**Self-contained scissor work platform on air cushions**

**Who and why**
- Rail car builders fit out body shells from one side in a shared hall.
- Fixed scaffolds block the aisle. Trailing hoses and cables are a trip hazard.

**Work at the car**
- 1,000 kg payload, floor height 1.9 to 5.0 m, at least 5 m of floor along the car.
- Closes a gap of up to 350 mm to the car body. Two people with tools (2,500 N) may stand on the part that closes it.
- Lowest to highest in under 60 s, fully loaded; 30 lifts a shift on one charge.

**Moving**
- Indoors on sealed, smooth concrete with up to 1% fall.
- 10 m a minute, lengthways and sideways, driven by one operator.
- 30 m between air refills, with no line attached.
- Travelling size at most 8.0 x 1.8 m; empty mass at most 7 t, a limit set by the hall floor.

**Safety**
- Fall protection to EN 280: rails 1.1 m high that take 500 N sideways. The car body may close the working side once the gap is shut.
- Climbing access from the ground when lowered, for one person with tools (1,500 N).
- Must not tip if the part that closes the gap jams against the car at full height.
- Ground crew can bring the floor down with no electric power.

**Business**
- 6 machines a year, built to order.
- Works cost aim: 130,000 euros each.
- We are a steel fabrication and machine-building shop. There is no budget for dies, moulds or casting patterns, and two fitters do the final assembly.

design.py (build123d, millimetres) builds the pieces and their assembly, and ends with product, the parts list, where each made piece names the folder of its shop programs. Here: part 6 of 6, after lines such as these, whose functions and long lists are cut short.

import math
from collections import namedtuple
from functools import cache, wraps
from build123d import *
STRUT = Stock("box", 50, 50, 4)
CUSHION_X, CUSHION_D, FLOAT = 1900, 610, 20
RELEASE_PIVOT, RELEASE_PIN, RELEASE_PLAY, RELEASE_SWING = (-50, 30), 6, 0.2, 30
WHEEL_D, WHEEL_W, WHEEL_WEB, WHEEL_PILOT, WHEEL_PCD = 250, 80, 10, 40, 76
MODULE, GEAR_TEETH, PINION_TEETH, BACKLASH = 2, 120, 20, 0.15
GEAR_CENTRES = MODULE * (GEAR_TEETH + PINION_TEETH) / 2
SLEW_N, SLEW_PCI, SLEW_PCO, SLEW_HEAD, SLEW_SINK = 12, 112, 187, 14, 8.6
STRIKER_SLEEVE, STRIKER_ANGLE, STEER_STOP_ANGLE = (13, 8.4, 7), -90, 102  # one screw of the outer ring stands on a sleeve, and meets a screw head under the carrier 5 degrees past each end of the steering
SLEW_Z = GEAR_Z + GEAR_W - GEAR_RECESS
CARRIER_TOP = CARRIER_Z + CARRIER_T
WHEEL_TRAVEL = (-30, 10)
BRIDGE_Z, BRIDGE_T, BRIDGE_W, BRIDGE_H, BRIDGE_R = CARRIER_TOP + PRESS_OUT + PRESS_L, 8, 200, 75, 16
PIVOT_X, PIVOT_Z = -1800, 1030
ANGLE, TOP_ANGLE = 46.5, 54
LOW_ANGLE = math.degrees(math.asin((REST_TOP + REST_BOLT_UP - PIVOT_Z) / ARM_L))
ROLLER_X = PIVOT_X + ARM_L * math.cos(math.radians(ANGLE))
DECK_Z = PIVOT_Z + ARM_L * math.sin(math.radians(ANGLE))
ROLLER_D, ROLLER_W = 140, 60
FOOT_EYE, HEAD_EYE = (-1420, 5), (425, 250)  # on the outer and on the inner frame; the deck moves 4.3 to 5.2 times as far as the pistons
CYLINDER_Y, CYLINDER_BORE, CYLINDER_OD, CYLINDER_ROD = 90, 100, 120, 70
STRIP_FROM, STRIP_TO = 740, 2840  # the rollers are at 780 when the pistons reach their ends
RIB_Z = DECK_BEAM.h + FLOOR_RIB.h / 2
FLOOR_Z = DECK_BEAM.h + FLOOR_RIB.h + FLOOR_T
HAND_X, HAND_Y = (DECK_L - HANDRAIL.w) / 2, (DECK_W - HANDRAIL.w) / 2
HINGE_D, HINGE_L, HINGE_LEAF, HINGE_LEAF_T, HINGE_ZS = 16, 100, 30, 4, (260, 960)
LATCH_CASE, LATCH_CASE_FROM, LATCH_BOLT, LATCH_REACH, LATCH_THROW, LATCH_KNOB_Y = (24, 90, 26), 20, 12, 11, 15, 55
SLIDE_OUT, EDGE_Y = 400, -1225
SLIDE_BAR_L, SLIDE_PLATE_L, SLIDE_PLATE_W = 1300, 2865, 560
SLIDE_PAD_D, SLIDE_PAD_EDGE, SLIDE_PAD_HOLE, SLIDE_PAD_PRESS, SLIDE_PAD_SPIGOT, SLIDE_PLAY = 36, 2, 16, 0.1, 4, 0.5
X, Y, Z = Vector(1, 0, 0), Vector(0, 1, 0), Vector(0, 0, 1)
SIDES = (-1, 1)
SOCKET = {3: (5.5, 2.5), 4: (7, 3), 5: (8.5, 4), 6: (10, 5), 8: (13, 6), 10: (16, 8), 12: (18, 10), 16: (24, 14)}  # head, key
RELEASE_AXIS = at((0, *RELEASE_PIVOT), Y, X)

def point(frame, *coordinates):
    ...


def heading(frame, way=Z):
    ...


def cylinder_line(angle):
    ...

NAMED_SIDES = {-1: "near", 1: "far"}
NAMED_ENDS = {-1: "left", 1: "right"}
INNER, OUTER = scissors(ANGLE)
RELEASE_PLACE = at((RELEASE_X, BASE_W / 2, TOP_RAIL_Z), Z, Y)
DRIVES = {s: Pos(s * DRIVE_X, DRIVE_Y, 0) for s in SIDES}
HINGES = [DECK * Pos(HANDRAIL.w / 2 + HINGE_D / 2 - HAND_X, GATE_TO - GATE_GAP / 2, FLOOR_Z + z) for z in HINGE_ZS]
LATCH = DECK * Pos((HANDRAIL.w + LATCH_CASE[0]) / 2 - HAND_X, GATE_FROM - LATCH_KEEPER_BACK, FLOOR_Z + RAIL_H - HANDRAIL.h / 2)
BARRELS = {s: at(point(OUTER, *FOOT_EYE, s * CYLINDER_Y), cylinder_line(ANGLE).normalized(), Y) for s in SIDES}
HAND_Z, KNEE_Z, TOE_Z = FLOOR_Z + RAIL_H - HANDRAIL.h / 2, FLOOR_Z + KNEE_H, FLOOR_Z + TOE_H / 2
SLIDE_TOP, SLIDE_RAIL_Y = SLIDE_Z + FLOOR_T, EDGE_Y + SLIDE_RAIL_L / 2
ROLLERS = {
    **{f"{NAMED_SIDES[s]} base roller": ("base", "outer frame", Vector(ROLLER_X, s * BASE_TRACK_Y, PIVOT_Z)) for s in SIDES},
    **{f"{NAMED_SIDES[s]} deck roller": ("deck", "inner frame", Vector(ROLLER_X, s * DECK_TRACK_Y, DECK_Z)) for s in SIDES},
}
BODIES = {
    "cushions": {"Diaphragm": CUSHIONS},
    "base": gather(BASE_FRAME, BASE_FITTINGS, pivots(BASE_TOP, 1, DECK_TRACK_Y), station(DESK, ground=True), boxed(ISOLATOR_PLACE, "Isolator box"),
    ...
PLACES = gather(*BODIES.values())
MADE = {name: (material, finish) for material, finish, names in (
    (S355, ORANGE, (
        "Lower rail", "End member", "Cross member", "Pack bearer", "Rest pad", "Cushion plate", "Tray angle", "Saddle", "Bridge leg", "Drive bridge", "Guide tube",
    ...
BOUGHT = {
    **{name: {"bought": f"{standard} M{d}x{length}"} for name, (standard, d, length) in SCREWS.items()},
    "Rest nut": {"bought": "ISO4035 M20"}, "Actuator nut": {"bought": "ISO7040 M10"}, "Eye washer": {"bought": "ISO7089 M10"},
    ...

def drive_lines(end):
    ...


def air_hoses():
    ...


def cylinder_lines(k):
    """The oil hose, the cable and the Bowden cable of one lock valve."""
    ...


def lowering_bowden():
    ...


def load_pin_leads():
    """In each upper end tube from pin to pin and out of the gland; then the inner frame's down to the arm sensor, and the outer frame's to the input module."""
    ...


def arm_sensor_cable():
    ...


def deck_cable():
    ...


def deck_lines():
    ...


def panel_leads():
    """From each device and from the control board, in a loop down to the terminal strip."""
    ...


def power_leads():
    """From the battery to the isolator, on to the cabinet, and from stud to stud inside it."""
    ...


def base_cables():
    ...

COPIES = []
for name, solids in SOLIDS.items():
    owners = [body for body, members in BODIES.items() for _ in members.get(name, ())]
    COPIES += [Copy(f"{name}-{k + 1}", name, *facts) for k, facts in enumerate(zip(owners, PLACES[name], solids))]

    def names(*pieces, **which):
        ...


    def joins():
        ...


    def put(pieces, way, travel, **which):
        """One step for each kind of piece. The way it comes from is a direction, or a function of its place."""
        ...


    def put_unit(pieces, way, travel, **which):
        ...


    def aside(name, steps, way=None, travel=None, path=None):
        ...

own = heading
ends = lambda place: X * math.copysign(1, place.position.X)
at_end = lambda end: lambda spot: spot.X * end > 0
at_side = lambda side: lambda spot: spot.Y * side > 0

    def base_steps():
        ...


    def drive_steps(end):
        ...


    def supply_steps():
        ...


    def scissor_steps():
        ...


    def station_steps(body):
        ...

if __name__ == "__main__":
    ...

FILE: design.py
    def deck_steps():
        deck, slide = {"body": "deck"}, {"body": "sliding floor"}
        on_top = lambda spot: abs(spot.Z - DECK_Z - RIB_Z - STRUT.h / 2) < 1  # of the slide bars
        one_by_one = lambda pieces, way, travel, **which: [step for end in SIDES for step in put(pieces, way, travel, where=at_end(end), **which)]
        sliding_floor = [
            *put("Edge beam, Slide bar, Middle bar, Front tab, Floor flag", Y, 60), *one_by_one("Slide plate, Ramp strip", Z, 60), *put("Hand post, Slide handrail", Z, 60, **slide), *put("Handrail cap", own, 20, **slide),
            *put("Slide toe board", ends, 60), *one_by_one("Edge board, Slide knee rail", -Y, 600), *put("Contact strip, Corner edge", -Y, 60), *put("Slide pad", own, 15, where=lambda spot: not on_top(spot)),
            {"put": names("Slide pad", where=on_top), "path": [[0, 0, SLIDE_PAD_SPIGOT + 3], [0, SLIDE_BAR_L, 0]]},  # from the rear, under the ramp strips
        ]
        gate = [
            *put("Gate stile, Gate rail", X, 60), *put("Handrail cap", own, 20, body="gate"), *put("Kick plate", -X, 60), *put_unit("Latch case, Latch bolt", X, 60),
            *(step for z in HINGE_ZS for step in put_unit("Hinge gate leaf, Hinge post leaf", X, 60, where=lambda spot: abs(spot.Z - DECK_Z - FLOOR_Z - z) < 1)),
        ]
        return [
            *put("Deck beam, Deck end, Deck tie, Pivot beam, Floor rib, Console foot, Rear tab", Z, 300), *put("Beam cap", ends, 60),
            *put("Deck track, Running strip, Guide bar, Track stop, Roller guard, Keeper post, Roller keeper, Pivot pad", -Z, 300, **deck), *one_by_one("Floor plate", Z, 60),
            *put("Sensor pad", -Z, 100, **deck), *put("Deck skirt", Y, 60),
            *put("Hand post, End post, Console post, Long handrail, End handrail, Short handrail, Gate handrail", Z, 100, **deck), *put("Handrail cap", own, 20, **deck), *put("Station plate", Z, 60, **deck),
            *put("Long knee rail", Y, 60), *one_by_one("Long toe board", Y, 60), *put("End knee rail, Short knee rail, End toe board, Short toe board, Corner toe board, Grab hoop", ends, 200),
            *aside("gate", gate, X, 200), *put("Latch keeper", -Y, 30), *put("Name plate", -Y, 60), *put("Trip edge, End trip edge", -Z, 60), *station_steps("deck"),
            *put("Junction box, Input module, Junction screw", -X, 120), *put("Limit switch, Switch screw", -Z, 100, **deck), *put("Floor gland", Z, 20),
            *(step for s in SIDES for step in put_unit("Actuator housing, Actuator rod", -Y, 700, where=at_end(s))),
            *aside("sliding floor", sliding_floor, -Y, SLIDE_BAR_L), *put("Actuator nut", lambda place: -ends(place), 80), *put("Eye washer, Front eye bolt, Rear eye bolt", own, 60),
        ]

    def valve_box_steps():
        return [
            *put("Slot trim", Z, 30), *put("Service unit, Air knob, Air gauge", Z, 250), *put("Safety valve", own, 30), *put_unit("Valve manifold, Flow valve, Wheel valve", Z, 250),
            *put("Valve screw", own, 250), *put("Air switch", own, 20),
            *aside("hood", put("Valve hood", Z, 60) + put("Hood end", own, 60), Z, 300), *put("Hood screw", own, 300),
        ]

    def hinge(name, parent, child, spot, axis, **more):
        return {"name": name, "type": "hinge", "on": parent, "moves": child, "at": list(Vector(spot)), "axis": list(axis), **more}

    def slide(name, parent, child, spot, axis, span, **more):
        return {**hinge(name, parent, child, spot, axis, **more), "type": "slide", "range": list(span)}

    def drive(joint, parts, rated, peak, speed, brake=False, **which):
        return {"joint": joint, "by": names(*parts, **which), "rated": rated, "peak": peak, "speed": speed, "brake": brake}

    SWING = [LOW_ANGLE - ANGLE, TOP_ANGLE - ANGLE]
    STROKE = [cylinder_line(angle).length - cylinder_line(ANGLE).length for angle in (LOW_ANGLE, TOP_ANGLE)]
    ENTRY = ROLLER_X - STRIP_FROM + ROLLER_D  # the rollers run into their tracks from the inner end
    RATIO = GEAR_TEETH / PINION_TEETH
    STEER_END = STEER_STOP_ANGLE - 2 * math.degrees(math.asin((SOCKET[8][0] + SOCKET[6][0]) / 2 / SLEW_PCO))  # the heads meet here
    PAYLOAD = 1000

    product = {
        "name": "Self-contained scissor work platform on air cushions",
        "yearly": 6,
        "pieces": {**{name: {"folder": name.lower().replace(" ", "_"), "material": material, "finish": finish} for name, (material, finish) in MADE.items()}, **BOUGHT},
        "bodies": {body: [c.name for c in COPIES if c.body == body] for body in BODIES},
        "joins": joins(),
        "joints": [
            slide("float", "cushions", "base", (0, 0, 0), Z, (0, FLOAT)),
            hinge("lower pivot", "base", "inner frame", (PIVOT_X, 0, PIVOT_Z), -Y, range=SWING),
            hinge("centre pivot", "inner frame", "outer frame", INNER.position, Y, range=[2 * a for a in SWING]),
            hinge("upper pivot", "outer frame", "deck", (PIVOT_X, 0, DECK_Z), -Y, range=SWING),
            *(hinge(name, frame, name, centre, Y) for name, (_, frame, centre) in ROLLERS.items()),
            *(hinge(f"{side} cylinder foot", "outer frame", f"{side} barrel", BARRELS[s].position, Y) for s, side in NAMED_SIDES.items()),
            *(slide(f"{side} lift", f"{side} barrel", f"{side} rod", BARRELS[s].position, heading(BARRELS[s], X), STROKE) for s, side in NAMED_SIDES.items()),
            slide("floor slide", "deck", "sliding floor", (0, EDGE_Y, DECK_Z + RIB_Z), -Y, (-SLIDE_OUT, 0)),
            hinge("gate", "deck", "gate", HINGES[0].position, Z, range=[0, 90], holds_by=["Hinge post leaf-1", "Hinge gate leaf-1"], after={"gate latch": LATCH_THROW}),  # their springs shut it
            slide("gate latch", "gate", "latch bolt", LATCH.position, Y, (0, LATCH_THROW), holds_by=["Latch case-1", "Latch bolt-1"]),  # its spring shoots it
            hinge("hand release", "base", "release lever", (RELEASE_PLACE * RELEASE_AXIS).position, heading(RELEASE_PLACE * RELEASE_AXIS), range=[0, RELEASE_SWING],
                  holds_by=["Release housing-1", "Release lever-1"]),  # its spring returns it
            *(joint for s, end in NAMED_ENDS.items() for joint in (
                slide(f"{end} preload", "base", f"{end} carrier", point(DRIVES[s], 0, 0, BRIDGE_Z), Z, WHEEL_TRAVEL),  # the cylinder's piston ends its travel
                hinge(f"{end} steering", f"{end} carrier", f"{end} swivel", point(DRIVES[s], 0, 0, SLEW_Z), Z, range=[-90, 90]),
                hinge(f"{end} pinion", f"{end} carrier", f"{end} pinion", point(DRIVES[s], 0, GEAR_CENTRES, CARRIER_TOP), Z),
                hinge(f"{end} wheel", f"{end} swivel", f"{end} wheel", point(DRIVES[s], 0, 0, WHEEL_D / 2), Y))),
        ],
        "stops": [
            *({"joint": f"{side} lift", "at": STROKE[0], "between": names("Cylinder rod", "Cylinder barrel", body=side)} for side in NAMED_SIDES.values()),
            {"joint": "near lift", "at": STROKE[0], "between": ["Deck end-2", "Rest bolt-1"]},
            *({"joint": f"{end} steering", "at": s * STEER_END, "between": [*names("Striker screw", body=end), stop]}
              for end in NAMED_ENDS.values() for s, stop in zip(SIDES, names("Steering stop screw", body=end))),
        ],
        "loops": [
            *({"between": [f"{side} rod", "inner frame"], "at": list(point(INNER, *HEAD_EYE, -s * CYLINDER_Y)), "axis": list(Y)} for s, side in NAMED_SIDES.items()),
            *({"between": [track, name], "type": "slot", "at": list(centre), "axis": list(Y), "along": list(X)} for name, (track, _, centre) in ROLLERS.items()),
        ],
        "couples": [{"follows": f"{end} pinion", "drive": f"{end} steering", "ratio": -RATIO, "between": names("Steering pinion", "Steering gear", body=end)} for end in NAMED_ENDS.values()],
        "drives": [
            drive("float", ("Diaphragm", "Cushion tray"), 120000, 120000, 5, where=lambda spot: spot.X < 0 > spot.Y),
            # 160 bar at the relief valve; the brake is the lock valve on each barrel
            *(drive(f"{side} lift", ("Cylinder barrel", "Cylinder rod"), 125000, 125000, 18, True, body=side) for side in NAMED_SIDES.values()),
            drive("floor slide", ("Actuator housing", "Actuator rod"), 3000, 3000, 12, True, where=at_end(-1)),
            *(entry for s, end in NAMED_ENDS.items() for entry in (
                drive(f"{end} preload", ("Press cylinder", "Press rod"), 2500, 3000, 30, where=at_end(s)),
                drive(f"{end} steering", ("Steering motor", "Steering shaft"), 100, 200, 20, body=end),
                drive(f"{end} wheel", ("Hub motor", "Hub output"), 125, 250, 90, True, body=end))),
        ],
        "tools": [{"on": "Floor plate-2", "at": [0, 0, DECK_Z + FLOOR_Z], "payload_kg": PAYLOAD}],
        # It glides on the film of air under its cushions; the wheels only drive and steer it
        "rolls": {"along": list(X), "wheels": [[f"{end} wheel", *names("Drive wheel", body=end)] for end in NAMED_ENDS.values()]},
        # 48 V, 160 A, isolated from the frame: battery > "battery plus" and "battery minus" > lockable switch-fuse, 160 A, with the charging socket on its
        #   battery side > "feed plus" and "feed minus" > two contactors in series. These leads are 35 mm2, with lugs on M8 studs; none passes the terminal strip.
        #   Pump motor, 135 A: a third contactor, which closes only for "raise" > pump controller > "pump plus" and "pump minus" (35 mm2), from its studs.
        #   Wheel motors, 20 A peak, with brakes and encoders: servo drivers, each fused 32 A on 6 mm2 terminals; "left wheel" and "right wheel" (4 x 2.5 mm2 and pairs).
        #   Steering motors, 4 A peak, with encoders: the same drivers; "left steering" and "right steering".
        # 24 V, 20 A: converter, fed from the first contactor's inlet and switched on by the key; the control board is fused 3 A, the actuators 10 A.
        #   Lowering valve and lock valves, 0.8 A each, main air valve, 0.2 A, wheel valve, 0.1 A: "lowering valve", "near lock valve", "far lock valve", "main valve", "valve island".
        #   Beacons with sounders, 0.2 A each: "left beacon" and "right beacon". Overload and tilt lamps, 20 mA each: the four signal outputs, by "desk" and "deck".
        #   Floor actuators, 3 A each: the controller in the junction box, through "deck" (25 x 0.75 mm2). It keeps them within 1 mm of each other by their encoders,
        #   and stops and backs them off, in either direction, when the thrust rises 400 N over the running force.
        #   Joysticks, tape heads and servo drivers: the control board's RS-485 line, by "desk", "deck", "left tape" and "right tape", and on from each near head to the far one.
        # Safety controller. Every contact has two channels, and so takes two inputs.
        #   In the cabinet, 27 of 32: key selector 2, both stop buttons 4, the desk's four hold-to-run buttons 8 and dead-man contact 2 ("desk", "deck"), "top switch" 2,
        #   "down switch" 2, "air switch" 2, the main valve's two position contacts 2, the contactors' mirror contacts 3. Analogue, 2 of 4: the pressure in each barrel.
        #   In the input module under the deck, 16 of 24: the console's four buttons 8 and dead-man contact 2, contact strip with corner edge 2, the four trip edges 2, floor switch 2.
        #   On CANopen Safety: "tilt sensor"; "arm sensor" and the inner frame's two load pins; by "deck", the input module and the outer frame's two load pins.
        #   It passes the switches, and the buttons of the station that the key selects, to the control board's eight inputs; the other station keeps only its stop button.
        #   Its gateway gives the board the key's position, the deck's height and the slow zone over the RS-485 line.
        #   The board switches the minus of a coil, and the safety controller its plus, with eight monitored outputs:
        #     contactors: no stop button is pressed. A stop drops all outputs: the deck and the floor hold, the cushions vent, the wheels stay pressed and braked.
        #                 They also drop if the pump's contactor stays closed, or the deck rises unasked.
        #     raise:      button held, floor in, air off, below the top switch, tilt under 1 degree, no overload. It alone closes the pump's contactor. No sensing edge blocks it.
        #     lower:      button held, floor in, trip edges, contact strip and corner edge free, no overload, the deck no faster than 0.1 m/s. It alone feeds the lock valves,
        #                 in series with the board's lowering valve. The deck stops 500 mm over its rest, and goes on at half speed after 3 s of warning and a fresh press.
        #     extend:     button held, air off, contact strip and corner edge free, no overload.
        #     retract:    button held. No sensing edge blocks it.
        #     float, and travel: button or dead-man contact held, floor in, deck down by both the down switch and the arm sensor, contact strip and corner edge free.
        #                 To free a pressed edge, the key is turned to "ground": one fresh press then gives 2 s at a tenth of the speed.
        #     warning:    the beacons flash and sound while the deck lowers, while the machine floats or travels, and at overload or tilt, which also light their lamps.
        #   Air off: the air switch has read under 0.2 bar for 5 s, and both halves of the main valve are shut. Each must have changed over at the last float.
        #   Overload is 110% of the rated load. The four upper axles are load pins and carry all of the deck, so no friction of the scissors or seals is in their sum: their forces are
        #   turned upright by the arm's angle and added, and hold 60 kg at worst. Within 100 mm of the rest, the deck may still be lowered.
        #   If the barrels' pressures differ by 30 bar, a lock valve has stuck, and only the hand release lowers.
        #   With the key at "ground", the guarded button lowers the deck from the converter's buffer battery, past both controllers.
        # 5 V, 0.1 A: the control board's regulator, for its processor and line driver.
        # Air: vessels, charged to 36 bar, safety valves 40 bar > service unit, 6 bar, safety valve 7 bar > main valve > air switch > four flow regulators > cushions, 0.9 bar.
        #   Each regulator holds its flow, so a cushion's pressure follows its load with no trimming.
        #   Behind the safety valve and ahead of the main valve > check valve > wheel valve > both ports of the press cylinders; unfed, it presses the wheels down.
        # Oil: pump, 17 L/min > valve block > a hose and a lock valve to each cylinder; rated load asks 105 bar at most, and 130 with friction.
        #   Each lock valve lets out 10 L/min at most, so with a burst hose the deck sinks at 0.11 m/s, and only until the valves shut.
        #   With no current at all, the red lever on the far rail opens both lock valves and the lowering valve by three Bowden cables.
        "cables": [
            *panel_leads(), *power_leads(), *base_cables(), *drive_lines(-1), *drive_lines(1), deck_cable(), arm_sensor_cable(), *deck_lines(),
            *load_pin_leads(), *air_hoses(), *cylinder_lines(0), *cylinder_lines(1), lowering_bowden(),
        ],
        "order": [  # each frame is bored and painted once it is welded, before anything is fitted to it
            *base_steps(), *drive_steps(-1), *drive_steps(1), *supply_steps(),
            *aside("scissors", scissor_steps(), path=[(-ENTRY, 0, 0), (0, 0, 1000)]), *put("Pivot bolt", own, 600, body="base"),
            *aside("deck", deck_steps(), path=[(ENTRY, 0, 0), (0, 0, 500)]), *put("Pivot bolt", own, 300, body="deck"),
            # The battery hangs by its ears from a jib: it rises between two ties and leaves over the far rail, with the deck raised
            {"put": names("Battery"), "path": [[0, 0, 740], [-500, 0, 0], [0, 0, 160], [0, 750, 0]]}, *put("Battery screw", own, 60),
            *valve_box_steps(), *station_steps("base"),
            *(step for s, side in NAMED_SIDES.items() for step in aside(f"{side} prop", put("Service prop, Prop hook", s * Y, 40, where=at_side(s)), Z, 100)),
        ],
        "show": [
            {"move": {"floor slide": -SLIDE_OUT}, "seconds": 0.6},
            {"move": {"near lift": STROKE[0]}, "seconds": 1.6},
            {"move": {"float": FLOAT, "left preload": -FLOAT, "right preload": -FLOAT}, "seconds": 0.4},
            {"move": {"left steering": 60, "right steering": 60}, "seconds": 0.4},
            {"move": {"left steering": 0, "right steering": 0}, "seconds": 0.4},
            {"move": {"roll": 1000}, "seconds": 1.2},
            {"move": {"float": 0, "left preload": 0, "right preload": 0}, "seconds": 0.4},
            {"move": {"near lift": STROKE[1]}, "seconds": 1.8},
            {"move": {"floor slide": 0}, "seconds": 0.6},
        ],
        "carries": [{"on": names("Floor plate"), "newtons": round(9.81 * PAYLOAD)}],
        "spec": {
            "grams": 6200000,
            "volts": 48,
            "loads": [
                {"on": "Long handrail-1", "newtons": 500, "way": list(Y), "at": [0, HAND_Y, DECK_Z + HAND_Z]},  # EN 280, one person
                {"on": "Slide plate-1", "newtons": 2500, "way": list(-Z), "at": [-SLIDE_PLATE_L / 2, EDGE_Y + SLIDE_OUT / 2, DECK_Z + SLIDE_TOP]},  # two persons with tools
                {"on": "Tread-3", "newtons": 1500, "way": list(-Z), "at": list(PLACES["Tread"][2].position)},
                *({"in": name, "bar": 40} for name in names("Air vessel")),
            ],
        },
    }
